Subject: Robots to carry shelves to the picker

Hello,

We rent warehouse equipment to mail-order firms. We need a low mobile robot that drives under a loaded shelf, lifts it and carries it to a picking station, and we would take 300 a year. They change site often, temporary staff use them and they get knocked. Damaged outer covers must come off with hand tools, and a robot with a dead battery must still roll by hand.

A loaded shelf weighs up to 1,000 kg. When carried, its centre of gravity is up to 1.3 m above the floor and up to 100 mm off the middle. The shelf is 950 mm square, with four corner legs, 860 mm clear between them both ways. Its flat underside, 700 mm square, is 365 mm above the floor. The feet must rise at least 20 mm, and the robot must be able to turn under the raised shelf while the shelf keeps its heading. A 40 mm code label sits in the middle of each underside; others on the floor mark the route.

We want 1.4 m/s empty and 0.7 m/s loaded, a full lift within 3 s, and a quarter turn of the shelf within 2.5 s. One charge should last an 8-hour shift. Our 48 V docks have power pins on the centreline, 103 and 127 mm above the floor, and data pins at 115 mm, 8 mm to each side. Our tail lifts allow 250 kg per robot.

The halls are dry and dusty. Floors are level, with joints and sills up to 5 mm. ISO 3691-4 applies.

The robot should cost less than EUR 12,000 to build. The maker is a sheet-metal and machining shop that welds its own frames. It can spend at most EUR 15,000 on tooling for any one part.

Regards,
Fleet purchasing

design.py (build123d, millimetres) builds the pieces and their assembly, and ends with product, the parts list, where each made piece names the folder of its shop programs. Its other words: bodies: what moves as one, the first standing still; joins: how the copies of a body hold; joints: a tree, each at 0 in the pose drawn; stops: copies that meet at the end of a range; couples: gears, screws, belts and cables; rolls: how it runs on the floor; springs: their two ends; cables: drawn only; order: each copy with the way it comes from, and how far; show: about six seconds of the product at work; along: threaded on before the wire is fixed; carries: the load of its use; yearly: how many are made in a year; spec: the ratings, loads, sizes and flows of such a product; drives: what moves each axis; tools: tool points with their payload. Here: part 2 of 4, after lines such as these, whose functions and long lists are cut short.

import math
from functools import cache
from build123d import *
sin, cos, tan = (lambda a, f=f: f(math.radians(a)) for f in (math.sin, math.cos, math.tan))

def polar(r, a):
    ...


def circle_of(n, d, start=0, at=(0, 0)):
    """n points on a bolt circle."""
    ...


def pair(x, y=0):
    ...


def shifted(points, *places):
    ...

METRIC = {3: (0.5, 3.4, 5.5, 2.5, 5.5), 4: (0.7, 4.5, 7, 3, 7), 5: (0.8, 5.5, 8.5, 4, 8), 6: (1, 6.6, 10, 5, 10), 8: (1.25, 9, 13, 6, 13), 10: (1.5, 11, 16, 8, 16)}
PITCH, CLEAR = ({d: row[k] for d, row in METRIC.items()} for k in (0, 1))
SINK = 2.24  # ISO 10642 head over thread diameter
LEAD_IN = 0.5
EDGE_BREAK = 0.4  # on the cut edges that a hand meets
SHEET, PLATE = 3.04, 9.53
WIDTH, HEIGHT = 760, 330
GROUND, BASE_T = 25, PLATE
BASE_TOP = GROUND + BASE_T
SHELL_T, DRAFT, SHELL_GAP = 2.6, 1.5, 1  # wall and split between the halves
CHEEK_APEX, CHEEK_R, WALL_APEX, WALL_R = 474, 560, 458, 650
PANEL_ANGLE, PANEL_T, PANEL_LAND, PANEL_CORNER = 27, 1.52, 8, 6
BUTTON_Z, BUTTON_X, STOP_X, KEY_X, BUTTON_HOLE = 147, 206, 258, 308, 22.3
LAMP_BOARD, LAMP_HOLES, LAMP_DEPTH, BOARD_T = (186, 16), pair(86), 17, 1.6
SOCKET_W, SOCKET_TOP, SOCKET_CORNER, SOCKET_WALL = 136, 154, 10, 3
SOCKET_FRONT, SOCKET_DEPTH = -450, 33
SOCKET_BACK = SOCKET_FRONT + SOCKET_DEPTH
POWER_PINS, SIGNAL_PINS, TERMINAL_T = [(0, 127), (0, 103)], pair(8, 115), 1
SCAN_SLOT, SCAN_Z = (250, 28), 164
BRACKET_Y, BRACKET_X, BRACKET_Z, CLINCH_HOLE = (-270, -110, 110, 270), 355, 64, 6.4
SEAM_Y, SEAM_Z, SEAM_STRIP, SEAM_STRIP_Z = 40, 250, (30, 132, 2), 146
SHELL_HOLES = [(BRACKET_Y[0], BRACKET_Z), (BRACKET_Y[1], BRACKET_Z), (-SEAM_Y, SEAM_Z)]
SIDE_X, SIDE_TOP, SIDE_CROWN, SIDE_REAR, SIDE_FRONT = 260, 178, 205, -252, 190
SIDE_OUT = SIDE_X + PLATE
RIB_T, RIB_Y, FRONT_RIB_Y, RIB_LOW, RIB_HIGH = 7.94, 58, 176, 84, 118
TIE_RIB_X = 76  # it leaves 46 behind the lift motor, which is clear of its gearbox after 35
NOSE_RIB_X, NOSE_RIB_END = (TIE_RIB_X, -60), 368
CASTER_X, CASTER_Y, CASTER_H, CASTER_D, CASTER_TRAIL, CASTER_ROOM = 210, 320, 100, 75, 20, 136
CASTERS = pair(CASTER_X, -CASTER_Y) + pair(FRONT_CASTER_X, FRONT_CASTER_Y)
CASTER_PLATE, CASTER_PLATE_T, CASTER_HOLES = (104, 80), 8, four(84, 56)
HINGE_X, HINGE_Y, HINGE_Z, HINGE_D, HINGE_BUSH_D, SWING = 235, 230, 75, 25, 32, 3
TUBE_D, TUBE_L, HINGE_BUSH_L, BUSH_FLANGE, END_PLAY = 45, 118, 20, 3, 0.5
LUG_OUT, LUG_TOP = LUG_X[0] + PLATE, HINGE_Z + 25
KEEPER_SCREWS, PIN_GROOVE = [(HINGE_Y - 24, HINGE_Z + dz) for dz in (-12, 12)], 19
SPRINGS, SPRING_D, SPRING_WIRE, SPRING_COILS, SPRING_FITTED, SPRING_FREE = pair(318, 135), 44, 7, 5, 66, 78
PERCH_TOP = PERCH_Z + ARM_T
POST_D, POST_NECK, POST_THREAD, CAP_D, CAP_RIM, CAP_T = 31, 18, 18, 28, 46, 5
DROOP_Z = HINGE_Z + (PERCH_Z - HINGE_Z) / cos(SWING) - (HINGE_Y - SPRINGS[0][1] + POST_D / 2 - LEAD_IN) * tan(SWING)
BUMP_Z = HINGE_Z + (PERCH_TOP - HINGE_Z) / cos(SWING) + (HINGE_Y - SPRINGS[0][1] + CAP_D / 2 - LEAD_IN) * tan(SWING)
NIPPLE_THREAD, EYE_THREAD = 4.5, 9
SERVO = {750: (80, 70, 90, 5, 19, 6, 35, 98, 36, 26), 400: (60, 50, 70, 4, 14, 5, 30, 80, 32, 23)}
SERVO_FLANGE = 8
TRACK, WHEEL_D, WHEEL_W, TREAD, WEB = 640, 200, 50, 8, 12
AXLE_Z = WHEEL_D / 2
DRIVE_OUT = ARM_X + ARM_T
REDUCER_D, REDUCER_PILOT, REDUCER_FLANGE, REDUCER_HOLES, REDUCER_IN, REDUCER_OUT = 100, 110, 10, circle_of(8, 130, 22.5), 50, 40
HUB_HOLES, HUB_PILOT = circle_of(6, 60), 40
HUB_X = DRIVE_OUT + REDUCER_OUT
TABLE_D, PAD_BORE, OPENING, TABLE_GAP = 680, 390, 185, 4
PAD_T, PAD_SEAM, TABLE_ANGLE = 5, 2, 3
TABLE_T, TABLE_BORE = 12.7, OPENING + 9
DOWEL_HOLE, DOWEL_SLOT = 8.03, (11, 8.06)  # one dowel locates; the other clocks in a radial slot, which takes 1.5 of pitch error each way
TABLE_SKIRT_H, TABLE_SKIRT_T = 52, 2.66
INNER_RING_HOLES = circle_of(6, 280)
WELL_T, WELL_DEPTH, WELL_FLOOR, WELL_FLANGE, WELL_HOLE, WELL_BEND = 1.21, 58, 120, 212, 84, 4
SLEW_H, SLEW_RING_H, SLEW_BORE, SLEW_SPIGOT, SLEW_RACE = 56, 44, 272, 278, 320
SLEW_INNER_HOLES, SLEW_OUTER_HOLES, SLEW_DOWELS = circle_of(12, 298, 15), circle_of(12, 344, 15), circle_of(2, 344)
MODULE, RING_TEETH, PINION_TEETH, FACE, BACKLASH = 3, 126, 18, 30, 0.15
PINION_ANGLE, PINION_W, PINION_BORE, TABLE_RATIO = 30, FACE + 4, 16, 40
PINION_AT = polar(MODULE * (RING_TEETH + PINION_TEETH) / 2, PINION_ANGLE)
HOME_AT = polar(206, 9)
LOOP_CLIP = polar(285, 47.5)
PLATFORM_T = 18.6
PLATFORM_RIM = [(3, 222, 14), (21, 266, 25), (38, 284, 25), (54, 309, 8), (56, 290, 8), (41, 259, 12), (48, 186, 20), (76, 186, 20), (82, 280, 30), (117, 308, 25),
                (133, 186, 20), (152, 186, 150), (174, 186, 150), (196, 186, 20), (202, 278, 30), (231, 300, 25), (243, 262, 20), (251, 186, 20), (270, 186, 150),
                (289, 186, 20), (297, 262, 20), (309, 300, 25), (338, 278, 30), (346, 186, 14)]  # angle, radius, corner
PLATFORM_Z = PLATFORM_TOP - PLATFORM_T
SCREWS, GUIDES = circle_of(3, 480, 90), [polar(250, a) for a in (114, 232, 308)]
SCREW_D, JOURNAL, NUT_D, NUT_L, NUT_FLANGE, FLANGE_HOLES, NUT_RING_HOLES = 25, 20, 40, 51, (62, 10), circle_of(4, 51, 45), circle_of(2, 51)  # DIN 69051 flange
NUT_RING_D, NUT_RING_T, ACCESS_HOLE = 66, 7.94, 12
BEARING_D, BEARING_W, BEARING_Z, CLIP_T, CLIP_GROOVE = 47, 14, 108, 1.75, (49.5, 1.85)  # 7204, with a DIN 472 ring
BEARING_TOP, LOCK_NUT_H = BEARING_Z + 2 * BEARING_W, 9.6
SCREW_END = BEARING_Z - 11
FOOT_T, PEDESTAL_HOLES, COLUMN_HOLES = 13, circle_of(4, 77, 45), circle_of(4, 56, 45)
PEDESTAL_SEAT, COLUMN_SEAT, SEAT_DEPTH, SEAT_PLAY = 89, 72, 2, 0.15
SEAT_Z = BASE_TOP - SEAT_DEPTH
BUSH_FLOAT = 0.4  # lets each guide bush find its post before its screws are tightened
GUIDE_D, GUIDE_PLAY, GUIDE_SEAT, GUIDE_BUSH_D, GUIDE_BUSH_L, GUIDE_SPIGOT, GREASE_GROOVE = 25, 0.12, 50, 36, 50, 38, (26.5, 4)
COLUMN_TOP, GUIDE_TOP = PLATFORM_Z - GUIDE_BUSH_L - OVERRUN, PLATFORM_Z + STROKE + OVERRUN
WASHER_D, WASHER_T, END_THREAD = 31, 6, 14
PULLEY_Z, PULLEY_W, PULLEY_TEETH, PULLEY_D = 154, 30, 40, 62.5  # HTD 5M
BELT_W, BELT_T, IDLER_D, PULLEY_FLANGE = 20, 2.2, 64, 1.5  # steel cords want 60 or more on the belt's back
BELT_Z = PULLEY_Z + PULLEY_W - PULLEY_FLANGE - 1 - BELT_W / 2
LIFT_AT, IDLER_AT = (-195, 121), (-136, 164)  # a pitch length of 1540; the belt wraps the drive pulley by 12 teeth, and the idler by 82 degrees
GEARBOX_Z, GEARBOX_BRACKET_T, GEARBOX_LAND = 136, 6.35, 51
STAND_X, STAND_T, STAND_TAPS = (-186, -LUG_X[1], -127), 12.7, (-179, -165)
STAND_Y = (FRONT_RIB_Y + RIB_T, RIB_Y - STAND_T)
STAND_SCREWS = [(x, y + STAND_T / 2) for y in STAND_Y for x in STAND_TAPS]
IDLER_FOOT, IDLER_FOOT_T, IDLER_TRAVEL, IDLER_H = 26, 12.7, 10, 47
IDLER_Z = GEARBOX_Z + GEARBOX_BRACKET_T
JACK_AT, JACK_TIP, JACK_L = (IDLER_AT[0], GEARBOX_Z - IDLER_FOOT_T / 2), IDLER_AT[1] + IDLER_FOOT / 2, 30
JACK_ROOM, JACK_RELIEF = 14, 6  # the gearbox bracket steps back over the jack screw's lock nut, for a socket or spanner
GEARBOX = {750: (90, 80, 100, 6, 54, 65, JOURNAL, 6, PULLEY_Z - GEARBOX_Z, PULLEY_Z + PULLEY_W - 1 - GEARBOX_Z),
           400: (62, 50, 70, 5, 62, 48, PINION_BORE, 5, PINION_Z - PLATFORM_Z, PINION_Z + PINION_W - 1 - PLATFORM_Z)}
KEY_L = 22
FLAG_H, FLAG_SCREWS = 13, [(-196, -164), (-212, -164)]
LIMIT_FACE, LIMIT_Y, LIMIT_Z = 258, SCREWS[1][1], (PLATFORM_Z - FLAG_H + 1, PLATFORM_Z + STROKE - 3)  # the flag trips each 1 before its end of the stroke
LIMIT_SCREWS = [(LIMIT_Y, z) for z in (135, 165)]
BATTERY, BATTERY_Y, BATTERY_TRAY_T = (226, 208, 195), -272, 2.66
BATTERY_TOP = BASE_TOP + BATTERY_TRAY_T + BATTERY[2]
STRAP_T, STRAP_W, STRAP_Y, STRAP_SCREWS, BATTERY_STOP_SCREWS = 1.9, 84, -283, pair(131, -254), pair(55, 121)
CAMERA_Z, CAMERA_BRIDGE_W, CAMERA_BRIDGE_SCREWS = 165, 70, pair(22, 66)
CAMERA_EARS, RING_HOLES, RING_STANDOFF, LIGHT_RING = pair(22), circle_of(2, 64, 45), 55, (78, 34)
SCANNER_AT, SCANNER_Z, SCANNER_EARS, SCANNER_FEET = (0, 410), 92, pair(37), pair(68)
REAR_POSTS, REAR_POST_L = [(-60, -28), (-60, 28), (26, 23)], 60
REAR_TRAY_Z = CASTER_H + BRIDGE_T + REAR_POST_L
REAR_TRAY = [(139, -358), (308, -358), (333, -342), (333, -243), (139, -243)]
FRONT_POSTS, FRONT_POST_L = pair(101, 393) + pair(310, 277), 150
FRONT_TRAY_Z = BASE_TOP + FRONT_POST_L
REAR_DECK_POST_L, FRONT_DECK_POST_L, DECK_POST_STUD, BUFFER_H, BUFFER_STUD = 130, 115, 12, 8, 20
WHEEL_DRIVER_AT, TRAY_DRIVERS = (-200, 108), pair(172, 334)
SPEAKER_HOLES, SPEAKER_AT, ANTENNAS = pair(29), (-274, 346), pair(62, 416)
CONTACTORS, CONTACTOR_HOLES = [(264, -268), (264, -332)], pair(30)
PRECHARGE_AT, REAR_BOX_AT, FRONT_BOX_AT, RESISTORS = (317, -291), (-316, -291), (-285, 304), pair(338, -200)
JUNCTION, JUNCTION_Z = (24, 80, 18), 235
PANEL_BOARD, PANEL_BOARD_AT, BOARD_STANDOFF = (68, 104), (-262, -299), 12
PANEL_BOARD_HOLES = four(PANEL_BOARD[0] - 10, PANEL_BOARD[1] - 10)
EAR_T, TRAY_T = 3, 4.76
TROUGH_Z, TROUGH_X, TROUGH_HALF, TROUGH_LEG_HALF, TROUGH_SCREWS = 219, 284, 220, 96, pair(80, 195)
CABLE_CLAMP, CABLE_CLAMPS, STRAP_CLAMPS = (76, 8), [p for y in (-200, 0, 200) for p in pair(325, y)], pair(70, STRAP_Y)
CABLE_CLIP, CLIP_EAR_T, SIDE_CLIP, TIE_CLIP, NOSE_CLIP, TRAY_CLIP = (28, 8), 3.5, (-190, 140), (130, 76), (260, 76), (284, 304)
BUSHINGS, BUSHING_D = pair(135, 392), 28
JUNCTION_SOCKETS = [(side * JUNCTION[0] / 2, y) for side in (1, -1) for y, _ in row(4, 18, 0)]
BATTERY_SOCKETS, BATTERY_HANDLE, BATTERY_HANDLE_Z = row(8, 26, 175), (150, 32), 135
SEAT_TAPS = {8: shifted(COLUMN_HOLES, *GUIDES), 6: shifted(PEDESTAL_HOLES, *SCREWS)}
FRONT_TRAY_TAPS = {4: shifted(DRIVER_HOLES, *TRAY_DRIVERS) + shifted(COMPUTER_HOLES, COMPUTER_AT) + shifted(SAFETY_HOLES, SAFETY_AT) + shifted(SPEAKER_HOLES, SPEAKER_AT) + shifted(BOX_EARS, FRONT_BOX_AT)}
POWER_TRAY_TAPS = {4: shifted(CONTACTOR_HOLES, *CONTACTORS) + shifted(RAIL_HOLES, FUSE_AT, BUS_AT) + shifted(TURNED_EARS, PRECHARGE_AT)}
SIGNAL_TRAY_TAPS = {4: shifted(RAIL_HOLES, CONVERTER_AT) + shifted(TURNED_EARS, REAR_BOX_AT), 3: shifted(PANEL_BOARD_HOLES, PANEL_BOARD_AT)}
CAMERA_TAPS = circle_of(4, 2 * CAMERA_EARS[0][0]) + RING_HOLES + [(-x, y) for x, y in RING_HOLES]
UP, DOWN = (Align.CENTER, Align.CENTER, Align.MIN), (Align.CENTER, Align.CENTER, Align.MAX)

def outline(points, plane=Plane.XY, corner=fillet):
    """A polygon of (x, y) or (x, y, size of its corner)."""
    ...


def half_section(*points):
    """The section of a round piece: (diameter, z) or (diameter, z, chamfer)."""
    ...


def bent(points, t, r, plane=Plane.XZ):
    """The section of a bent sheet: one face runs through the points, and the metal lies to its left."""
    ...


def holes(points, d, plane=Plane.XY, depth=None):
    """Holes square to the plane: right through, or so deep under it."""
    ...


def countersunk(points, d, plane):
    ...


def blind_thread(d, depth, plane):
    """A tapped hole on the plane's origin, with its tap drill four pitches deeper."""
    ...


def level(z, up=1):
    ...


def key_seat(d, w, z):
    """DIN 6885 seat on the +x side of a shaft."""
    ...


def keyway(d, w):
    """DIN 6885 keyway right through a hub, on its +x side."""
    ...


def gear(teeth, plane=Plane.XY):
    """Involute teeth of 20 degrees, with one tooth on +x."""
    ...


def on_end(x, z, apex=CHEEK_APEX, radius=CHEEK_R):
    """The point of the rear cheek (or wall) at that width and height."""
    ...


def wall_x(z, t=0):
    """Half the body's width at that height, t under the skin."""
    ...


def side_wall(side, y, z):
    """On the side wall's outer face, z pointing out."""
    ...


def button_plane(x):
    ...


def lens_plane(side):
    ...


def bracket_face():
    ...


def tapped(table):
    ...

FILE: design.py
def make_spring_post():
    shoulder, top = DROOP_Z - BASE_TOP, BUMP_Z - BASE_TOP
    with BuildPart() as p:
        revolve(half_section((0, 0), (POST_D, 0, LEAD_IN), (POST_D, shoulder, LEAD_IN), (POST_NECK, shoulder), (POST_NECK, top, LEAD_IN), (0, top)), Axis.Z)
        blind_thread(8, POST_THREAD, level(0, -1))
        blind_thread(8, POST_THREAD, level(top))
    return p.part


def make_spring_cap():
    seat = PERCH_TOP + SPRING_FITTED - BUMP_Z
    with BuildPart() as p:
        revolve(half_section((CLEAR[8], 0), (CAP_D, 0, LEAD_IN), (CAP_D, seat), (CAP_RIM, seat, LEAD_IN), (CAP_RIM, seat + CAP_T, LEAD_IN), (CLEAR[8], seat + CAP_T)), Axis.Z)
    return p.part


def make_spring():
    with BuildPart() as p:
        Cylinder(SPRING_D / 2, SPRING_FITTED, align=UP)
        holes([(0, 0)], SPRING_D - 2 * SPRING_WIRE)
    return p.part


def make_caster_plate():
    with BuildPart() as p:
        with BuildSketch():
            RectangleRounded(*CASTER_PLATE, 8)
        extrude(amount=-CASTER_PLATE_T)
        Cylinder(32, 14, align=DOWN)
        Cylinder(10, 20, align=DOWN)
        holes(CASTER_HOLES, CLEAR[8])
    return p.part


def make_caster_fork():
    axle = CASTER_D / 2 - CASTER_H
    with BuildPart() as p:
        revolve(half_section((20.1, -14), (68, -14), (68, -22, 2), (0, -22), (0, -20.1), (20.1, -20.1)), Axis.Z)
        extrude(outline([(-30, -22), (24, -22), (10 - CASTER_TRAIL, axle - 14, 10), (-14 - CASTER_TRAIL, axle - 14, 10)], Plane.YZ), 7, both=True)
        with Locations((0, -CASTER_TRAIL, axle)):
            Cylinder(6.05, 20, rotation=(0, 90, 0), mode=Mode.SUBTRACT)
    return p.part


def make_caster_wheels():
    one = [(12, 7.2), (30, 7.2), (30, 8), (CASTER_D, 8, 2), (CASTER_D, 31, 2), (56, 31), (52, 28), (20, 28), (20, 31, 1), (0, 31)]
    with BuildPart() as p:
        revolve(half_section(*one, *[(d, -z, *c) for d, z, *c in one[::-1]]), Axis.Z)
    return p.part


# ---------------------------------------------------------------- servo motors and gearboxes (bought)
def servo_holes(watts):
    return circle_of(4, SERVO[watts][2], 45)


def servo_section(watts, z):
    """The square housing, fluted at its corners for the screws and the key."""
    size, _, bolts, screw, *_ = SERVO[watts]
    with BuildSketch(level(z)) as s:
        RectangleRounded(size, size, 0.15 * size)
        with Locations(circle_of(4, bolts + 4, 45)):
            Circle(screw + 3.5, mode=Mode.SUBTRACT)
    return s.sketch


def make_servo_stator(watts):
    size, pilot, _, screw, shaft, _, _, case, *_ = SERVO[watts]
    with BuildPart() as p:
        with BuildSketch():
            RectangleRounded(size, size, 0.12 * size)
        extrude(amount=-SERVO_FLANGE)
        extrude(servo_section(watts, -SERVO_FLANGE), SERVO_FLANGE - case)
        revolve(half_section((0, 0), (pilot - 0.03, 0), (pilot - 0.03, 3, LEAD_IN), (0, 3)), Axis.Z)
        with Locations((0, size / 2 + 6, 14 - case)):  # keyed socket for phases and brake
            Box(20, 12, 24)
        holes([(0, 0)], shaft + 1.05)
        holes([(0, 0)], 0.55 * size + 1, level(-16), case - 28)
        holes(servo_holes(watts), CLEAR[screw])
    return p.part


def make_servo_rotor(watts):
    size, _, _, _, shaft, key, out, case, brake, _ = SERVO[watts]
    d, magnets, tail = shaft + 1, 0.55 * size, -case - brake
    with BuildPart() as p:
        revolve(half_section((0, out), (shaft, out, LEAD_IN), (shaft, 3), (d, 3), (d, -16.1), (magnets, -16.1), (magnets, 12.1 - case), (d, 12.1 - case),
                             (d, -case - 8), (0.7 * size, -case - 8), (0.7 * size, -case - 12), (d, -case - 12), (d, tail + 2), (8, tail + 2),
                             (8, tail - 8), (32, tail - 8), (32, tail - 10), (0, tail - 10)), Axis.Z)
        extrude(key_seat(shaft, key, out - 2 - KEY_L / 2), key)
    return p.part


def make_servo_brake(watts):
    size, _, _, _, shaft, _, _, case, brake, _ = SERVO[watts]
    with BuildPart() as p:
        extrude(servo_section(watts, -case), -brake)
        holes([(0, 0)], shaft + 3)
        holes([(0, 0)], 0.7 * size + 2, level(-case - 7.7), 4.6)
    return p.part


def make_servo_encoder(watts):
    size, *_, case, brake, cap = SERVO[watts]
    with BuildPart() as p:
        revolve(half_section((38, -case - brake), (0.85 * size, -case - brake), (0.85 * size, -case - brake - cap, 3), (0, -case - brake - cap), (0, -case - brake - 14), (38, -case - brake - 14)), Axis.Z)
        with Locations((0, 0.425 * size + 2, -case - brake - cap / 2)):  # keyed socket
            Box(16, 12, 14)
    return p.part


def motor_seat(watts, plane):
    """A gearbox's input side: pilot, room for the input hub, tapped holes. The plane's z points at the motor."""
    _, pilot, _, screw, shaft, _, out, *_ = SERVO[watts]
    holes([(0, 0)], pilot, plane, 4)
    holes([(0, 0)], shaft + 13.1, plane, out + 7)
    holes([(0, 0)], shaft + 21.1, plane.offset(-19.9), 8.2)
    holes(servo_holes(watts), screw, plane, 12)


def make_input_hub(watts):
    """A gearbox's keyed input sleeve, in the motor's coordinates."""
    *_, shaft, key, out, _, _, _ = SERVO[watts]
    d = shaft + 13
    with BuildPart() as p:
        revolve(half_section((shaft + 0.02, 5, LEAD_IN), (d, 5), (d, 20), (d + 8, 20), (d + 8, 28), (d, 28), (d, out + 1), (shaft + 0.02, out + 1)), Axis.Z)
        keyway(shaft, key)
        revolve(half_section((0, out + 1), (d, out + 1), (d, out + 2.5), (12, out + 2.5), (12, out + 5.8), (0, out + 5.8)), Axis.Z)
    return p.part


def make_reducer_housing():
    d = REDUCER_PILOT - 0.05
    with BuildPart() as p:
        revolve(half_section((0, -REDUCER_IN), (REDUCER_D, -REDUCER_IN, 2), (REDUCER_D, -10), (d, -10, 1), (d, 0), (144, 0), (144, REDUCER_FLANGE, 1), (d, REDUCER_FLANGE),
                             (d, REDUCER_OUT - 5, 2), (80.1, REDUCER_OUT - 5), (80.1, 22.1), (88.1, 22.1), (88.1, 11.9), (80.1, 11.9), (80.1, -9), (0, -9)), Axis.Z)
        motor_seat(750, level(-REDUCER_IN, -1))
        holes(REDUCER_HOLES, CLEAR[6])
    return p.part


def make_reducer_output():
    with BuildPart() as p:
        revolve(half_section((0, -4), (13, -4), (13, -8.9), (80, -8.9), (80, 12), (88, 12), (88, 22), (80, 22), (80, REDUCER_OUT, LEAD_IN), (HUB_PILOT - 0.04, REDUCER_OUT),
                             (HUB_PILOT - 0.04, REDUCER_OUT + 7, 1), (0, REDUCER_OUT + 7)), Axis.Z)
        holes(HUB_HOLES, 8, level(REDUCER_OUT), 16)
    return p.part


def gearbox_motor(watts):
    """Where the motor sits on a right-angle gearbox."""
    drop, reach = GEARBOX[watts][4:6]
    return Plane((reach, 0, -drop), x_dir=(0, -1, 0), z_dir=(-1, 0, 0)).location


def gearbox_holes(watts):
    return circle_of(4, GEARBOX[watts][2], 45)


def make_gearbox_housing(watts):
    size, pilot, _, screw, drop, reach, shaft, *_ = GEARBOX[watts]
    face = Plane(gearbox_motor(watts) * Rot(0, 180, 0))
    with BuildPart() as p:
        with BuildSketch():
            RectangleRounded(size, size, 5)
        extrude(amount=-drop - size / 2)
        with BuildSketch(face):
            RectangleRounded(SERVO[watts][0], SERVO[watts][0], 6)
        extrude(amount=-reach)
        revolve(half_section((0, 0), (pilot - 0.03, 0), (pilot - 0.03, 8, 1), (0, 8)), Axis.Z)
        motor_seat(watts, face)
        holes([(0, 0)], shaft + 8.1, level(8), drop + 24.1)
        holes([(0, 0)], 2 * (reach - SERVO[watts][6] - 6) + 0.1, level(10.1 - drop), 20.2)
        holes(gearbox_holes(watts), screw, depth=12)
    return p.part


def make_gearbox_shaft(watts):
    *_, drop, reach, shaft, key, shoulder, end = GEARBOX[watts]
    wheel, d = 2 * (reach - SERVO[watts][6] - 6), shaft + 8
    with BuildPart() as p:
        revolve(half_section((0, -drop - 16), (d, -drop - 16), (d, -drop - 10), (wheel, -drop - 6), (wheel, 6 - drop), (d, 10 - drop), (d, shoulder),
                             (shaft - 0.02, shoulder), (shaft - 0.02, end, LEAD_IN), (0, end)), Axis.Z)
        extrude(key_seat(shaft, key, (shoulder + end) / 2), key)
        holes([(0, 0)], 6, level(end), END_THREAD)
    return p.part


# ---------------------------------------------------------------- wheels
def make_wheel_hub():
    rim, w, seat = WHEEL_D - 2 * TREAD, WHEEL_W / 2, HUB_X - TRACK / 2
    with BuildPart() as p:
        revolve(half_section((HUB_PILOT, seat, LEAD_IN), (rim - 20, seat, 3), (rim - 20, -w, 1), (rim, -w), (rim, w), (rim - 20, w, 1),
                             (rim - 20, seat + WEB, 1.5), (HUB_PILOT, seat + WEB, LEAD_IN)), Axis.Z)
        holes(HUB_HOLES, CLEAR[8])
    return p.part


def make_tyre():
    r, w = WHEEL_D / 2, WHEEL_W / 2
    with BuildPart() as p:
        with BuildSketch(Plane.XZ) as s:
            with BuildLine():
                ThreePointArc((r - 1, -w), (r, 0), (r - 1, w))
                Polyline((r - 1, w), (r - TREAD, w), (r - TREAD, -w), (r - 1, -w))
            make_face()
            fillet(s.vertices().group_by(Axis.X)[-1], 3)
        revolve(axis=Axis.Z)
    return p.part


# ---------------------------------------------------------------- lift
def make_pedestal():
    seat, clip, foot = BEARING_Z - SEAT_Z, BEARING_TOP - SEAT_Z, PEDESTAL_SEAT - SEAT_PLAY
    top, (groove, wide) = clip + 6, CLIP_GROOVE
    with BuildPart() as p:
        revolve(half_section((41, 0, LEAD_IN), (foot, 0, LEAD_IN), (foot, FOOT_T, LEAD_IN), (58, FOOT_T), (58, top, LEAD_IN), (BEARING_D, top, 1),
                             (BEARING_D, clip + wide), (groove, clip + wide), (groove, clip), (BEARING_D, clip), (BEARING_D, seat), (41, seat)), Axis.Z)
        holes(PEDESTAL_HOLES, CLEAR[6])
    return p.part


def ring(bore, d, high, edge=0.3):
    with BuildPart() as p:
        revolve(half_section((bore, 0, edge), (d, 0, edge), (d, high, edge), (bore, high, edge)), Axis.Z)
    return p.part


def make_bearing_inner():
    return ring(JOURNAL, 31, BEARING_W, 0.6)


def make_bearing_outer():
    return ring(31.1, BEARING_D, BEARING_W, 0.6)


def make_circlip():
    with BuildPart() as p:
        Cylinder(CLIP_GROOVE[0] / 2 - 0.05, CLIP_T, align=UP)
        holes([(0.8, 0)], 41.5)
        Box(30, 8, 10, align=(Align.MIN, Align.CENTER, Align.CENTER), mode=Mode.SUBTRACT)
    return p.part


def make_lock_nut():
    with BuildPart() as p:
        revolve(half_section((JOURNAL, 0), (32, 0, 1), (32, -6.6), (28, -6.6), (28, -LOCK_NUT_H, 1), (JOURNAL, -LOCK_NUT_H)), Axis.Z)
        with PolarLocations(16, 4):
            Box(4, 4, 20, mode=Mode.SUBTRACT)
    return p.part


def make_pulley_spacer():
    return ring(JOURNAL + 0.1, 28, PULLEY_Z - BEARING_TOP, LEAD_IN)


def make_ball_screw():
    """Rolled 25 x 5 screw with its journal, key seat and M20 x 1 end; heights as in the robot."""
    shoulder = PULLEY_Z + PULLEY_W
    with BuildPart() as p:
        revolve(half_section((0, SCREW_END), (JOURNAL, SCREW_END, 1), (JOURNAL, shoulder), (SCREW_D, shoulder), (SCREW_D, GUIDE_TOP + 2, 1), (0, GUIDE_TOP + 2)), Axis.Z)
        extrude(key_seat(JOURNAL, 6, PULLEY_Z + PULLEY_W / 2), 6, mode=Mode.SUBTRACT)
    return p.part


def make_pulley_key():
    with BuildPart() as p:
        extrude(key_seat(JOURNAL, 6, 0), 6)
    return p.part


def make_ball_nut():
    (d, t), nipple = NUT_FLANGE, make_grease_nipple()
    with BuildPart() as p:
        revolve(half_section((SCREW_D + 0.1, 0), (d, 0, LEAD_IN), (d, -t, LEAD_IN), (NUT_D, -t), (NUT_D, -NUT_L, 1), (SCREW_D + 0.1, -NUT_L)), Axis.Z)
        Box(2 * d, 48, NUT_L, align=DOWN, mode=Mode.INTERSECT)
        with Locations(Rot(0, 0, -22.5) * Pos(d / 2, 0, -t / 2) * Rot(0, 90, 0)):
            add(nipple)
        holes(FLANGE_HOLES + NUT_RING_HOLES, CLEAR[6])
    return p.part


def make_nut_ring():
    """Two short screws keep it under a ball nut's flange; it takes the four that come down through the platform."""
    with BuildPart() as p:
        Cylinder(NUT_RING_D / 2, NUT_RING_T, align=UP)
        holes([(0, 0)], NUT_D + 0.5)
        holes(FLANGE_HOLES + NUT_RING_HOLES, 6)
    return p.part


def make_pulley():
    top, wide, rim = PULLEY_W - PULLEY_FLANGE, BELT_W + 2, PULLEY_D + 6
    hub = top - wide - PULLEY_FLANGE
    with BuildPart() as p:
        revolve(half_section((JOURNAL, 0, LEAD_IN), (44, 0), (44, hub), (rim, hub), (rim, top - wide), (PULLEY_D, top - wide), (PULLEY_D, top), (rim, top),
                             (rim, PULLEY_W), (JOURNAL, PULLEY_W, LEAD_IN)), Axis.Z)
        holes(circle_of(PULLEY_TEETH, PULLEY_D - 1.2), 3.2, level(top), wide)
        keyway(JOURNAL, 6)
    return p.part


def belt_line(out):
    """The belt's run, so far out from its toothed face: round the four pulleys, and with its back on the idler."""
    wheels = [(Vector(at), PULLEY_D / 2 + out) for at in (LIFT_AT, SCREWS[1], SCREWS[2], SCREWS[0])] + [(Vector(IDLER_AT), out - BELT_T - IDLER_D / 2)]
    spans = []
    for (a, ra), (b, rb) in zip(wheels, wheels[1:] + wheels[:1]):
        normal = (b - a).normalized().rotate(Axis.Z, -math.degrees(math.acos((ra - rb) / (b - a).length)))
        spans.append((a + normal * ra, b + normal * rb))
    with BuildLine() as run:
        for (a, b), (c, _) in zip(spans, spans[1:] + spans[:1]):
            Line(a, b)
            TangentArc(b, c, tangent=b - a)
    return run.wire()


def make_belt():
    """The belt's back; its teeth lie in the pulleys' grooves"""
    with BuildPart() as p:
        extrude(Face(belt_line(BELT_T), [belt_line(0)]), BELT_W / 2, both=True)
    return p.part


def make_gearbox_bracket():
    """A plate, screwed down from above. Slots take up the scatter of the welded stands, and it is cut back where the motor's shaft lifts out and over the jack nut."""
    (x, y), land, ear, slot = LIFT_AT, GEARBOX_LAND, STAND_X[0] - 3, CLEAR[6] + 0.4
    back, front, wing = STAND_Y[1], STAND_Y[0] + STAND_T + 4, IDLER_AT[0] + 16
    step, relief = JACK_AT[0] - JACK_ROOM, front - JACK_RELIEF
    with BuildPart() as p:
        extrude(outline([(ear, back, 4), (x + land, back, 4), (x + land, y + 16, 6), (wing, y + 22, 6), (wing, relief, 12), (step, relief, 4), (step - JACK_RELIEF, front, 4),
                         (ear, front, 4), (ear - 14, y + land, 8), (x - land, y + land, 8), (x - land, y - land, 8), (ear - 14, y - land, 8)]), GEARBOX_BRACKET_T)
        with BuildSketch():
            with Locations(STAND_SCREWS):
                SlotOverall(CLEAR[6] + 3, slot, rotation=90)
            with Locations([(tap, back) for tap in STAND_TAPS]):
                Rectangle(slot, STAND_T)  # the rear two are open: the plate ends flush with its stand, clear of the rising wheel motor
            with Locations(IDLER_AT):
                SlotCenterToCenter(IDLER_TRAVEL, CLEAR[8], rotation=90)
        extrude(amount=GEARBOX_BRACKET_T, mode=Mode.SUBTRACT)
        holes([LIFT_AT], GEARBOX[750][1] + 0.3)
        holes(shifted(gearbox_holes(750), LIFT_AT), CLEAR[6])
    return p.part


def make_idler_foot():
    """The idler screw's nut: it slides under the bracket, along the gearbox. The jack screw pushes on it, so the belt cannot slacken if the clamp slips."""
    with BuildPart() as p:
        with BuildSketch():
            RectangleRounded(IDLER_FOOT, IDLER_FOOT, 2)
        extrude(amount=IDLER_FOOT_T)
        holes([(0, 0)], 8)
    return p.part


def make_idler_sleeve():
    mid = BELT_Z - IDLER_Z
    with BuildPart() as p:
        revolve(half_section((8.2, 0), (30, 0, LEAD_IN), (30, mid - 14, LEAD_IN), (18, mid - 14), (18, mid - 9), (24, mid - 9), (24, mid + 9), (18, mid + 9), (18, IDLER_H), (8.2, IDLER_H)), Axis.Z)
    return p.part


def make_idler_roller():
    mid = BELT_Z - IDLER_Z
    with BuildPart() as p:
        revolve(half_section((18.1, mid - 12), (IDLER_D, mid - 12, LEAD_IN), (IDLER_D, mid + 12, LEAD_IN), (18.1, mid + 12), (18.1, mid + 9.1), (24.1, mid + 9.1), (24.1, mid - 9.1), (18.1, mid - 9.1)), Axis.Z)
    return p.part


def make_guide_column():
    top, foot = COLUMN_TOP - SEAT_Z, COLUMN_SEAT - SEAT_PLAY
    with BuildPart() as p:
        revolve(half_section((20, 0), (foot, 0, LEAD_IN), (foot, FOOT_T, LEAD_IN), (40, FOOT_T), (40, top, LEAD_IN), (GUIDE_D - 0.05, top, 1),
                             (GUIDE_D - 0.05, top - GUIDE_SEAT), (20, top - GUIDE_SEAT)), Axis.Z)
        holes(COLUMN_HOLES, CLEAR[8])
    return p.part


def make_guide_post():
    top = GUIDE_TOP - COLUMN_TOP + GUIDE_SEAT
    with BuildPart() as p:
        revolve(half_section((0, 0), (GUIDE_D, 0, 1), (GUIDE_D, top, 1), (0, top)), Axis.Z)
        blind_thread(6, END_THREAD, level(top))
    return p.part


def make_guide_bush():
    bore, (d, t), middle = GUIDE_D + GUIDE_PLAY, NUT_FLANGE, -GUIDE_BUSH_L / 2
    with BuildPart() as p:
        revolve(half_section((bore, -GUIDE_BUSH_L, 1), (GUIDE_BUSH_D, -GUIDE_BUSH_L, LEAD_IN), (GUIDE_BUSH_D, -t), (d, -t, LEAD_IN), (d, 0, LEAD_IN), (GUIDE_SPIGOT - BUSH_FLOAT, 0),
                             (GUIDE_SPIGOT - BUSH_FLOAT, 4, LEAD_IN), (WASHER_D + 2, 4), (WASHER_D + 2, 0), (bore, 0, LEAD_IN)), Axis.Z)
        holes(FLANGE_HOLES, 6)
        with Locations((0, 0, middle)):
            Cylinder(GREASE_GROOVE[0] / 2, GREASE_GROOVE[1], mode=Mode.SUBTRACT)
        holes([(0, middle)], 6, Plane.YZ.offset(GUIDE_BUSH_D / 2), GUIDE_BUSH_D / 2)
    return p.part


def make_end_washer():
    """The upper stop on each guide post; it also keeps the drive pulley and the pinion on."""
    with BuildPart() as p:
        revolve(half_section((0, 0), (WASHER_D, 0, LEAD_IN), (WASHER_D, WASHER_T, LEAD_IN), (0, WASHER_T)), Axis.Z)
        countersunk([(0, 0)], 6, level(WASHER_T))
    return p.part


def pinion_screws():
    return circle_of(4, GEARBOX[400][2], PINION_ANGLE + 45, PINION_AT)


def make_platform():
    with BuildPart() as p:
        extrude(outline([(*polar(r, a), corner) for a, r, corner in PLATFORM_RIM]), PLATFORM_T)
        holes([(0, 0)], SLEW_SPIGOT)
        holes(SCREWS, SCREW_D + 3)
        holes(GUIDES, GUIDE_SPIGOT)
        holes([PINION_AT], GEARBOX[400][1])
        holes(shifted(FLANGE_HOLES, *SCREWS, *GUIDES), CLEAR[6])
        holes(shifted(NUT_RING_HOLES, *SCREWS), ACCESS_HOLE)  # room for the ring screws' heads
        holes(pinion_screws(), CLEAR[5])
        holes(SLEW_INNER_HOLES + [HOME_AT], 8)
        holes(FLAG_SCREWS, 6)
        holes([LOOP_CLIP], 4)
    return p.part


def make_limit_plate():
    with BuildPart() as p:
        extrude(outline([(LIMIT_Y + dy, z, 4) for dy, z in ((-14, LIMIT_SCREWS[0][1] - 10), (14, LIMIT_SCREWS[0][1] - 10), (14, LIMIT_Z[1] + 9), (-14, LIMIT_Z[1] + 9))]), SHEET)
        with BuildSketch():
            with Locations(LIMIT_SCREWS):
                SlotOverall(CLEAR[5] + 5, CLEAR[5], rotation=90)
        extrude(amount=SHEET, mode=Mode.SUBTRACT)
        holes([(LIMIT_Y, z) for z in LIMIT_Z], 8)
    return p.part


def make_limit_flag():
    (x, y), face = FLAG_SCREWS[0], 1 - LIMIT_FACE
    with BuildPart() as p:
        extrude(bent([(x + 8, 0), (face, 0), (face, -FLAG_H)], STRAP_T, 2, Plane.XZ.offset(-LIMIT_Y - 8)), LIMIT_Y - y + 17)
        with BuildSketch():
            with Locations((face + 14, y + 9)):
                RectangleRounded(100, 100, 4, align=(Align.MIN, Align.MIN))
        extrude(amount=-STRAP_T, mode=Mode.SUBTRACT)
        holes(FLAG_SCREWS, CLEAR[6])
    return p.part


def make_proximity_switch(length):
    """M8 x 1 barrel, its sensing face at z = 0."""
    with BuildPart() as p:
        revolve(half_section((0, 0), (8, 0, LEAD_IN), (8, -length), (6, -length), (6, -length - 5), (0, -length - 5)), Axis.Z)
    return p.part


# ---------------------------------------------------------------- turntable
def make_slewing_inner():
    mid = SLEW_H / 2
    with BuildPart() as p:
        revolve(half_section((SLEW_BORE, -3), (SLEW_SPIGOT - 0.1, -3, LEAD_IN), (SLEW_SPIGOT - 0.1, 0), (SLEW_RACE, 0, 1), (SLEW_RACE, mid - 6), (SLEW_RACE + 12, mid),
                             (SLEW_RACE, mid + 6), (SLEW_RACE, SLEW_RING_H, 1), (SLEW_BORE, SLEW_RING_H, 1)), Axis.Z)
        holes(SLEW_INNER_HOLES, CLEAR[8])
    return p.part


def make_slewing_gear():
    mid, race = SLEW_RING_H - SLEW_H / 2, SLEW_RACE + 0.4
    with BuildPart() as p:
        extrude(gear(RING_TEETH), FACE, dir=(0, 0, 1))
        Cylinder(183, SLEW_RING_H, align=UP)
        revolve(half_section((0, 0), (race, 0), (race, mid - 6), (race + 12, mid), (race, mid + 6), (race, SLEW_RING_H), (0, SLEW_RING_H)), Axis.Z, mode=Mode.SUBTRACT)
        holes(SLEW_OUTER_HOLES, 8, level(SLEW_RING_H), 20)
        holes(SLEW_DOWELS, 8, level(SLEW_RING_H), 12)
    return p.part


def make_pinion():
    with BuildPart() as p:
        extrude(gear(PINION_TEETH), PINION_W, dir=(0, 0, 1))
        holes([(0, 0)], PINION_BORE)
        chamfer([e for e in p.edges().filter_by(GeomType.CIRCLE) if e.is_closed], LEAD_IN)
        keyway(PINION_BORE, GEARBOX[400][7])
    return p.part

def make_turntable_plate():
    floor = level(TABLE_T - SHEET)
    with BuildPart() as p:
        Cylinder(TABLE_D / 2, TABLE_T, align=UP)
        holes([(0, 0)], PAD_BORE, level(TABLE_T), SHEET)
        holes([(0, 0)], WELL_FLANGE + 1, floor, WELL_T)
        holes([(0, 0)], TABLE_BORE)
        countersunk(SLEW_OUTER_HOLES, 8, floor)
        holes(SLEW_DOWELS[:1], DOWEL_HOLE)
        with BuildSketch():
            with Locations(SLEW_DOWELS[1]):
                SlotOverall(*DOWEL_SLOT)
        extrude(amount=TABLE_T, mode=Mode.SUBTRACT)
        holes(INNER_RING_HOLES, 3)
        holes([HOME_AT], 5)
    return p.part


def make_table_skirt():
    """It stays inside the collar over the whole stroke, so no gap opens to the gears or closes on a finger"""
    with BuildPart() as p:
        Cylinder(TABLE_D / 2, TABLE_SKIRT_H, align=UP)
        holes([(0, 0)], TABLE_D - 2 * TABLE_SKIRT_T)
    return p.part


def inner_ring(edge_break=0):
    with BuildPart() as p:
        Cylinder(PAD_BORE / 2 - 0.5, SHEET, align=UP)
        holes([(0, 0)], OPENING)
        if edge_break:
            chamfer(p.edges().filter_by(GeomType.CIRCLE), edge_break)
        countersunk(INNER_RING_HOLES, 3, level(SHEET))
    return p.part


def make_inner_ring():
    return inner_ring(EDGE_BREAK)


def make_pad():
    with BuildPart() as p:
        with BuildSketch():
            Circle(TABLE_D / 2)
            Circle(PAD_BORE / 2, mode=Mode.SUBTRACT)
            split(bisect_by=Plane.YZ.offset(PAD_SEAM / 2))
        extrude(amount=PAD_T)
    return p.part


def make_camera_well():
    with BuildPart() as p:
        revolve(bent([(WELL_FLANGE / 2, WELL_DEPTH), (OPENING / 2, WELL_DEPTH), (WELL_FLOOR / 2, 0), (WELL_HOLE / 2, 0)], WELL_T, WELL_BEND), Axis.Z)
    return p.part


def make_camera_window():
    with BuildPart() as p:
        Cylinder(WELL_HOLE / 2 + 11, 3, align=UP)
    return p.part


# ---------------------------------------------------------------- carriers of the electrics
def make_camera_bridge():
    y, top, low = RIB_Y + RIB_T, CAMERA_Z - SHEET, CAMERA_BRIDGE_SCREWS[0][1] - 12
    with BuildPart() as p:
        extrude(bent([(-y, low), (-y, top), (y, top), (y, low)], SHEET, 3.5, Plane.YZ), CAMERA_BRIDGE_W / 2, both=True)
        holes(CAMERA_BRIDGE_SCREWS, CLEAR[5], Plane.XZ)
        holes(CAMERA_TAPS, 3)
    return p.part


def make_battery_tray():
    """A channel, from which the battery slides out to the rear."""
    x = BATTERY[0] / 2 + BATTERY_TRAY_T + 1
    with BuildPart() as p:
        extrude(bent([(-x, 28), (-x, 0), (x, 0), (x, 28)], BATTERY_TRAY_T, 2.7), BATTERY[1] / 2 - 8, both=True)
    return p.part


def make_battery_stop():
    (x, y), face = BATTERY_STOP_SCREWS[0], BATTERY[1] / 2 + 0.5
    with BuildPart() as p:
        extrude(bent([(face, 26), (face, 0), (y + 9, 0)], SHEET, 3.5, Plane.YZ), x + 15, both=True)
        holes(BATTERY_STOP_SCREWS, CLEAR[6])
    return p.part


def top_hat(half, high, toe, t, r):
    return bent([(-toe, 0), (-half, 0), (-half, high), (half, high), (half, 0), (toe, 0)], t, r)


def make_battery_strap():
    """It holds the battery down, and carries the cables that cross the robot."""
    x, y = STRAP_SCREWS[0]
    with BuildPart() as p:
        extrude(top_hat(BATTERY[0] / 2 + 1, BATTERY_TOP - FRONT_TRAY_Z, x + 10, STRAP_T, 2), STRAP_W / 2, both=True)
        holes(pair(x, y - STRAP_Y), CLEAR[6])
    return p.part


def make_scanner_bracket():
    x = SCANNER_FEET[0][0]
    with BuildPart() as p:
        extrude(top_hat(x - 20, SCANNER_Z - SHEET - BASE_TOP, x + 10, SHEET, 3.5), 24, both=True)
        holes(SCANNER_FEET, CLEAR[5])
        holes(SCANNER_EARS, 3)
    return p.part


def make_cable_trough():
    """Its outer wall backs both shell halves, which are screwed to it beside the split."""
    t, top, low = SHELL_T + SHEET, SEAM_Z + 16, TROUGH_SCREWS[0][1] - 8
    with BuildPart() as p:
        extrude(bent([(wall_x(top, t), top), (wall_x(TROUGH_Z, t), TROUGH_Z), (SIDE_OUT, TROUGH_Z), (SIDE_OUT, low)], SHEET, 3.5), TROUGH_HALF, both=True)
        with BuildSketch():
            with Locations([(0, end * (TROUGH_LEG_HALF + TROUGH_HALF / 2)) for end in (1, -1)]):
                RectangleRounded(2 * TROUGH_X, TROUGH_HALF, 4)
        extrude(amount=HEIGHT, mode=Mode.SUBTRACT)
        holes(TROUGH_SCREWS, CLEAR[5], Plane.YZ)
        holes(pair(SEAM_Y), CLINCH_HOLE, side_wall(1, 0, SEAM_Z), 2 * t)
    return p.part


def make_cable_clamp():
    wide, high = CABLE_CLAMP
    with BuildPart() as p:
        Box(wide + 3, 16, high + 2.5, align=UP)
        with Locations((0, 0, 1)):
            Box(wide, 16, high, align=UP, mode=Mode.SUBTRACT)
    return p.part


def make_cable_clip():
    wide, high = CABLE_CLIP
    with BuildPart() as p:
        extrude(outline([(-5, 0), (wide + 8, 0), (wide + 8, high + 2.5, 2), (5, high + 2.5, 2), (5, CLIP_EAR_T), (-5, CLIP_EAR_T)], Plane.XZ), 6, both=True)
        with Locations((6.5 + wide / 2, 0, 1)):
            Box(wide, 12, high, align=UP, mode=Mode.SUBTRACT)
        holes([(0, 0)], CLEAR[4])
    return p.part


def make_cable_bushing():
    bore, low = BUSHING_D - 3, -TRAY_T - 2
    with BuildPart() as p:
        revolve(half_section((bore, low, LEAD_IN), (BUSHING_D, low, LEAD_IN), (BUSHING_D, 0), (BUSHING_D + 3, 0), (BUSHING_D + 3, 2, 1), (bore, 2, 1)), Axis.Z)
    return p.part


def make_front_tray():
    right = [(288, 287, 5), (298, 267, 5), (333, 267, 5), (333, 340, 10), (236, 392, 20), (90, 428, 20)]
    with BuildPart() as p:
        extrude(outline(right + [(-x, y, r) for x, y, r in right[::-1]]), TRAY_T)
        holes(FRONT_POSTS + ANTENNAS, CLEAR[6])
        holes(BUSHINGS, BUSHING_D)
        holes([TRAY_CLIP], 4)
        tapped(FRONT_TRAY_TAPS)
    return p.part


def rear_posts(side):
    return [(side * (CASTER_X + x), y - CASTER_Y) for x, y in REAR_POSTS]


def rear_tray(side, taps):
    with BuildPart() as p:
        extrude(outline([(side * x, y, 5) for x, y in REAR_TRAY]), TRAY_T)
        holes(rear_posts(side), CLEAR[6])
        tapped(taps)
    return p.part


def make_power_tray():
    return rear_tray(1, POWER_TRAY_TAPS)


def make_signal_tray():
    return rear_tray(-1, SIGNAL_TRAY_TAPS)


def board(size, points):
    with BuildPart() as p:
        with BuildSketch():
            RectangleRounded(*size, 2)
        extrude(amount=BOARD_T)
        holes(points, 3.2)
    return p.part


def make_panel_board():
    return board(PANEL_BOARD, PANEL_BOARD_HOLES)


def make_lamp_board():
    return board(LAMP_BOARD, LAMP_HOLES)


def make_light_ring():
    with BuildPart() as p:
        Cylinder(LIGHT_RING[0] / 2, BOARD_T, align=UP)
        holes([(0, 0)], LIGHT_RING[1])
        holes(RING_HOLES, 3.2)
    return p.part


# ---------------------------------------------------------------- bought electrics
def cased(size, points, sockets, fins=0):
    """A unit on a base with screw ears at both ends, and keyed sockets (x, y) on its lid"""
    long, wide, high = size
    body = 2 * max(x for x, _ in points) - 10
    with BuildPart() as p:
        with BuildSketch():
            RectangleRounded(long, wide, 3)
        extrude(amount=EAR_T)
        Box(body, wide, high, align=UP)
        chamfer(p.edges().group_by(Axis.Z)[-1], 1.5)
        if fins:
            with Locations([(0, wide / 2 - 6 - 5 * k, high) for k in range(fins)]):
                Box(body, 2.5, 10, mode=Mode.SUBTRACT)
        with Locations([(x, y, high) for x, y in sockets]):
            Box(12, 11, 7, align=UP)
        holes(points, CLEAR[4])
    return p.part


def make_battery():
    """Its sockets and its handle face the rear."""
    (wide, reach), back = BATTERY_HANDLE, BATTERY[1] / 2
    with BuildPart() as p:
        Box(*BATTERY, align=UP)
        fillet(p.edges(), 4)
        with Locations([Plane.XZ.offset(back) * Pos(*at) for at in BATTERY_SOCKETS]):
            Cylinder(10, 7, align=UP)
        with BuildSketch(level(BATTERY_HANDLE_Z)):
            with Locations((0, -back)):
                RectangleRounded(wide, 2 * reach, 14)
                RectangleRounded(wide - 14, 2 * reach - 14, 7, mode=Mode.SUBTRACT)
        extrude(amount=7, both=True)
    return p.part


def make_shell_junction():
    """Gathers the leads of a shell's controls and lamps into one plug"""
    with BuildPart() as p:
        Box(*JUNCTION, align=UP)
        chamfer(p.edges().group_by(Axis.Z)[-1], 1.5)
        with Locations([(x, y, JUNCTION[2] / 2) for x, y in JUNCTION_SOCKETS]):
            Box(14, 12, 11)
    return p.part


def make_contactor():
    with BuildPart() as p:
        with BuildSketch():
            SlotOverall(72, 24)
        extrude(amount=EAR_T)
        revolve(half_section((0, 0), (44, 0), (44, 52, 2), (0, 52)), Axis.Z)
        with Locations([(x, y, 52) for x, y in pair(11)]):
            Cylinder(6, 8, align=UP)
        holes(CONTACTOR_HOLES, CLEAR[4])
    return p.part


def make_speaker():
    with BuildPart() as p:
        with BuildSketch():
            SlotOverall(68, 16)
        extrude(amount=EAR_T)
        revolve(half_section((0, 0), (48, 0), (48, 26, 1), (42, 26), (14, 19), (0, 21)), Axis.Z)
        holes(SPEAKER_HOLES, CLEAR[4])
    return p.part


def make_antenna():
    with BuildPart() as p:
        revolve(half_section((0, -10), (6, -10, LEAD_IN), (6, 0), (13, 0), (13, 18, 1), (10, 20), (8, 84, 2), (0, 84)), Axis.Z)
    return p.part


def make_camera():
    with BuildPart() as p:
        with BuildSketch():
            RectangleRounded(52, 16, 4)
        extrude(amount=EAR_T)
        Box(29, 29, 40, align=UP)
        revolve(half_section((0, 40), (24, 40), (24, 45), (29, 45), (29, 68, 1), (23, 68), (21, 65), (0, 66)), Axis.Z)
        holes(CAMERA_EARS, CLEAR[3])
    return p.part


def make_scanner():
    eye = SCAN_Z - SCANNER_Z
    with BuildPart() as p:
        with BuildSketch():
            RectangleRounded(86, 30, 4)
        extrude(amount=EAR_T)
        with BuildSketch():
            RectangleRounded(60, 60, 8)
        extrude(amount=eye - 16)
        revolve(half_section((0, eye - 16), (56, eye - 16), (48, eye + 14, 3), (0, eye + 14)), Axis.Z)
        holes(SCANNER_EARS, CLEAR[3])
    return p.part


def control(*head, behind=32):
    """A 22 mm panel control: its head outside (z > 0), an M22 x 1 barrel and the contact block inside."""
    with BuildPart() as p:
        revolve(half_section((0, -behind), (19, -behind, 1), (19, -14), (22, -14), (22, 0), *head), Axis.Z)
    return p.part


def make_push_button():
    return control((26, 0), (26, 3, 1.2), (19, 3), (19, 2), (18, 2), (18, 3.5, 0.8), (0, 3.5))


def make_start_button():
    return control((26, 0), (26, 4, 1), (23, 4), (23, 13, 2), (0, 13))


def make_stop_switch():
    return control((30, 0), (30, 6, 1), (16.1, 6), (16.1, -6), (0, -6), behind=44)


def make_stop_mushroom():
    with BuildPart() as p:
        revolve(outline([(0, -2), (8, -2), (8, 10), (20, 10, 1), (20, 17, 3), (13, 19), (12, 28, 2), (9, 28), (8, 26), (0, 26)], Plane.XZ), Axis.Z)
        revolve(outline([(0, 26), (4.5, 26), (4.5, 28, 1), (0, 28)], Plane.XZ), Axis.Z)  # the cap in its dished face
    return p.part


def make_key_switch():
    return control((44, 0), (44, 3, 1), (32, 7), (24, 7), (24, 3), (12.1, 3), (12.1, -8), (0, -8), behind=40)


def make_key():
    with BuildPart() as p:
        revolve(half_section((0, -8), (12, -8), (12, 3), (21, 3), (19, 22), (0, 22)), Axis.Z)
        with Locations((0, 15, 19)):
            Cylinder(19, 8, align=UP)
        fillet(p.edges().group_by(Axis.Z)[-1], 2.5)
    return p.part


def make_release_switch():
    """Its key springs back, and is only put in to push the robot"""
    with BuildPart() as p:
        add(control((28, 0), (28, 4, 1.5), (16, 4), (16, 3), (0, 3)))
        with Locations((0, 0, 3)):
            Box(2, 9, 18, align=DOWN, mode=Mode.SUBTRACT)
    return p.part


def make_service_socket():
    """Takes 24 V from outside for the wheel brakes"""
    with BuildPart() as p:
        add(control((28, 0), (28, 3, 1), (16, 3, 1), (16, -8), (0, -8)))
        holes(pair(3.5) + [(0, -4.5)], 2, level(-8), 8)
    return p.part


# ---------------------------------------------------------------- standard fasteners
def hex_socket(flats, z, depth):
    with BuildSketch(level(z)) as s:
        RegularPolygon(flats / 2, 6, major_radius=False)
    extrude(s.sketch, -depth, mode=Mode.SUBTRACT)


@cache
def make_screw(name):
    """A standard screw by its name, such as ISO4762 M8x20."""
    kind, size = name.split()
    d, long = map(float, size.lstrip("M").split("x"))
    shank = [(0, -long), (d, -long, 0.1 * d)]
    with BuildPart() as p:
        if kind == "ISO4762":
            revolve(half_section(*shank, (d, 0), (METRIC[d][2], 0), (METRIC[d][2], d, 0.1 * d), (0, d)), Axis.Z)
            hex_socket(METRIC[d][3], d, 0.55 * d)
        elif kind == "ISO10642":
            revolve(half_section(*shank, (d, (1 - SINK) * d / 2), (SINK * d, 0), (0, 0)), Axis.Z)
            hex_socket(round(0.65 * d), 0, 0.44 * d)
        elif kind == "TAPPING":
            revolve(half_section((0, -long), (0.2 * d, -long), (d, 0.8 * d - long), (d, 0), (1.9 * d, 0), (1.9 * d, 0.83 * d, 0.33 * d), (0, 0.83 * d)), Axis.Z)
        else:
            revolve(half_section(*shank, (d, 0), (1.9 * d, 0), (1.8 * d, 0.2 * d), (0.8 * d, 0.55 * d), (0, 0.55 * d)), Axis.Z)
            hex_socket(0.6 * d, 0.55 * d, 0.35 * d)
    return p.part


@cache
def make_nut(d, flats, high):
    with BuildPart() as p:
        with BuildSketch():
            RegularPolygon(flats / 2, 6, major_radius=False)
        extrude(amount=high)
        holes([(0, 0)], d)
    return p.part


def make_clinch_nut():
    with BuildPart() as p:
        revolve(half_section((5, -0.9), (CLINCH_HOLE, -0.9), (CLINCH_HOLE, 0), (8.7, 0), (8.7, 2), (5, 2)), Axis.Z)
    return p.part


def make_ring_terminal(d):
    with BuildPart() as p:
        with BuildSketch():
            Circle(d)
            Rectangle(3 * d, 1.1 * d, align=(Align.MIN, Align.CENTER))
        extrude(amount=TERMINAL_T)
        holes([(0, 0)], d + 0.3)
    return p.part


@cache
def make_standoff(d, long, stud=None):
    """A hexagon spacer, male below and female above."""
    with BuildPart() as p:
        with BuildSketch():
            RegularPolygon(METRIC[d][4] / 2, 6, major_radius=False)
        extrude(amount=long)
        Cylinder(d / 2, stud or d + 1, align=DOWN)
        holes([(0, 0)], d, level(long), 2 * d + 1)
    return p.part


def make_grease_nipple():
    """DIN 71412 A."""
    with BuildPart() as p:
        revolve(half_section((0, -NIPPLE_THREAD), (6, -NIPPLE_THREAD, LEAD_IN), (6, 3), (4.5, 6), (6.5, 8), (4, 11), (0, 11)), Axis.Z)
        with BuildSketch():
            RegularPolygon(3.5, 6, major_radius=False)
        extrude(amount=3)
    return p.part


def make_lifting_eye():
    with BuildPart() as p:
        revolve(half_section((0, -EYE_THREAD), (8, -EYE_THREAD, 0.8), (8, 0), (20, 0), (20, 6, 2), (0, 6)), Axis.Z)
        with Locations((0, 0, 19)):
            Torus(14, 4, rotation=(0, 90, 0))
    return p.part


def make_deck_buffer():
    """Set to the deck's height and locked; its top is at z = 0."""
    with BuildPart() as p:
        revolve(half_section((0, -BUFFER_H - BUFFER_STUD), (6, -BUFFER_H - BUFFER_STUD, LEAD_IN), (6, -BUFFER_H), (18, -BUFFER_H), (18, 0, 2), (0, 0)), Axis.Z)
    return p.part


def make_dowel():
    with BuildPart() as p:
        revolve(half_section((0, 0), (8, 0, LEAD_IN), (8, 20, LEAD_IN), (0, 20)), Axis.Z)
    return p.part


# ---------------------------------------------------------------- places
FLIP, ABOUT_FACE, QUARTER = Rot(180, 0, 0), Rot(0, 0, 180), Rot(0, 0, 90)
ENDS = [Pos(), ABOUT_FACE]  # rear, front; or right, left


def on(points, z, place=Pos(), turn=Pos()):
    """A place on each point, at the height z of another place."""
    return [place * Pos(x, y, z) * turn for x, y in points]


def across(x):
    """A plate that stands along the robot, from x toward +x."""
    return Plane.YZ.offset(x).location


def both_sides(x, t):
    """A plate of thickness t that stands along the robot, x from its middle on the right and on the left."""
    return [across(x), across(-x - t)]


def athwart(y):
    """A plate that stands across the robot, from y toward -y."""
    return Plane.XZ.offset(-y).location


AXLES = [end * Pos(0, 0, AXLE_Z) * across(0) for end in ENDS]
REDUCERS = [axle * Pos(0, 0, DRIVE_OUT) for axle in AXLES]
LIFT_GEARBOX = Pos(*LIFT_AT, GEARBOX_Z)
TABLE_GEARBOX = Pos(*PINION_AT, PLATFORM_Z) * Rot(0, 0, PINION_ANGLE + 90)
MOTORS = [reducer * Pos(0, 0, -REDUCER_IN) * Rot(0, 0, a) for reducer, a in zip(REDUCERS, (90, -90))]  # their sockets face the rear, away from the belt
MOTORS += [LIFT_GEARBOX * gearbox_motor(750)]
TABLE_MOTOR = TABLE_GEARBOX * gearbox_motor(400)
TABLE = Rot(0, 0, TABLE_ANGLE)
PINION = Pos(*PINION_AT) * Rot(0, 0, 180 + PINION_ANGLE + (PINION_ANGLE - TABLE_ANGLE - 180 / RING_TEETH) * RING_TEETH / PINION_TEETH)
HINGES = [Plane((0, HINGE_Y, HINGE_Z), x_dir=(0, 0, 1), z_dir=(side, 0, 0)).location for side in (1, -1)]
TUBES = [hinge * Pos(0, 0, HINGE_X) for hinge in HINGES]
GUIDE_BUSHES = [Pos(x, y, PLATFORM_Z) * ENDS[x < 0] for x, y in GUIDES]  # grease nipples outward, here and on the ball nuts
BALL_NUTS = [Pos(x, y, PLATFORM_Z) * ENDS[x < 0] for x, y in SCREWS]
NIPPLES = [tube * across(TUBE_D / 2) for tube in TUBES] + [bush * Pos(0, 0, -GUIDE_BUSH_L / 2) * across(GUIDE_BUSH_D / 2) for bush in GUIDE_BUSHES]
WHEEL_DRIVERS = [Plane((side * SIDE_OUT, *WHEEL_DRIVER_AT), x_dir=(0, 0, side), z_dir=(side, 0, 0)).location for side in (1, -1)]
FRONT_TOP, REAR_TOP = FRONT_TRAY_Z + TRAY_T, REAR_TRAY_Z + TRAY_T
DRIVERS = WHEEL_DRIVERS + on(TRAY_DRIVERS, FRONT_TOP, turn=ABOUT_FACE)
TERMINAL_BOXES = [Pos(*REAR_BOX_AT, REAR_TOP) * QUARTER, Pos(*FRONT_BOX_AT, FRONT_TOP)]
JUNCTION_SEAT = WALL_R - math.sqrt((WALL_R - SHELL_T) ** 2 - (JUNCTION[0] / 2) ** 2)
JUNCTIONS = [end * Plane(on_end(0, JUNCTION_Z, WALL_APEX, WALL_R), x_dir=(-1, 0, 0), z_dir=(0, cos(DRAFT), -sin(DRAFT))).offset(JUNCTION_SEAT).location for end in ENDS]
DECK_POSTS = on([rear_posts(1)[0], rear_posts(-1)[0]], REAR_TOP) + on(FRONT_POSTS[:2], FRONT_TOP)
# Cable clips: on both side plates, on the tie rib and both nose ribs, under the front tray, and under the platform
CLIPS = [Plane((side * SIDE_X, *SIDE_CLIP), x_dir=(0, -1, 0), z_dir=(-side, 0, 0)).location for side in (1, -1)]
CLIPS += [Plane((x, *at), x_dir=(0, 0, 1), z_dir=(x, 0, 0)).location for x, at in ((TIE_RIB_X + RIB_T, TIE_CLIP), (NOSE_RIB_X[0] + RIB_T, NOSE_CLIP), (NOSE_RIB_X[1], NOSE_CLIP))]
CLIPS += [Pos(*TRAY_CLIP, FRONT_TRAY_Z) * ABOUT_FACE * FLIP, Pos(*LOOP_CLIP, PLATFORM_Z) * Rot(0, 0, PINION_ANGLE + 90) * FLIP]
CAMERAS = [Pos(0, 0, CAMERA_Z), Pos(0, 0, CAMERA_Z - SHEET) * FLIP]
SOCKET = ABOUT_FACE * athwart(-SOCKET_FRONT)
CHARGER = athwart(SOCKET_BACK - SOCKET_WALL)
POWER_STUDS, SIGNAL_STUDS = (on(pins, -SOCKET_WALL, CHARGER, FLIP) for pins in (POWER_PINS, SIGNAL_PINS))
LAMPS = [end * lens_plane(side).location * Rot(0, 0, 90 - 90 * side) * Pos(0, 0, -LAMP_DEPTH - BOARD_T) for end in ENDS for side in (1, -1)]
BRACKETS = [end * Pos(BRACKET_X, y, BASE_TOP) for end in ENDS for y in BRACKET_Y]
SHELL_SCREWS = [end * side_wall(side, y, z).location for end in ENDS for side in (1, -1) for y, z in SHELL_HOLES]
CLINCH_NUTS = [at * bracket_face().offset(-SHEET).location * FLIP for at in BRACKETS] + [at for end in ENDS for at in on(pair(SEAM_Y), -SHELL_T - SHEET, end * side_wall(1, 0, SEAM_Z).location, FLIP)]
CONTROLS = [button_plane(x).location for x in (BUTTON_X, -BUTTON_X, -STOP_X, KEY_X, STOP_X)] + [ABOUT_FACE * button_plane(x).location for x in (-STOP_X, -BUTTON_X, STOP_X, BUTTON_X)]
NUT_SEAT = Pos(0, 0, -PANEL_T - 0.2) * FLIP

# Each kind of screw: its standard, and the place of each copy. All that go into metal are set with medium threadlocker.
FASTENERS = {
    "Caster screw": ("ISO4762 M8x16", on(shifted(CASTER_HOLES, *CASTERS), CASTER_H - CASTER_PLATE_T, turn=FLIP)),
    "Keeper screw": ("ISO4762 M5x12", on(KEEPER_SCREWS, LUG_OUT + SHEET, across(0)) + on(KEEPER_SCREWS, -LUG_OUT - SHEET, across(0), FLIP)),
    "Spring post screw": ("ISO10642 M8x20", on(SPRINGS, GROUND, turn=FLIP)),
    "Spring cap screw": ("ISO4762 M8x80", on(SPRINGS, PERCH_TOP + SPRING_FITTED + CAP_T)),
    "Reducer screw": ("ISO4762 M6x20", [at for reducer in REDUCERS for at in on(REDUCER_HOLES, REDUCER_FLANGE, reducer)]),
    "Motor screw": ("ISO4762 M5x16", [at for motor in MOTORS for at in on(servo_holes(750), -SERVO_FLANGE, motor, FLIP)]),
    "Wheel screw": ("ISO4762 M8x25", [at for axle in AXLES for at in on(HUB_HOLES, HUB_X + WEB, axle)]),
    "Pedestal screw": ("ISO4762 M6x20", on(SEAT_TAPS[6], SEAT_Z + FOOT_T)),
    "Column screw": ("ISO4762 M8x20", on(SEAT_TAPS[8], SEAT_Z + FOOT_T)),
    "Lift gearbox screw": ("ISO4762 M6x16", on(gearbox_holes(750), GEARBOX_BRACKET_T, LIFT_GEARBOX)),
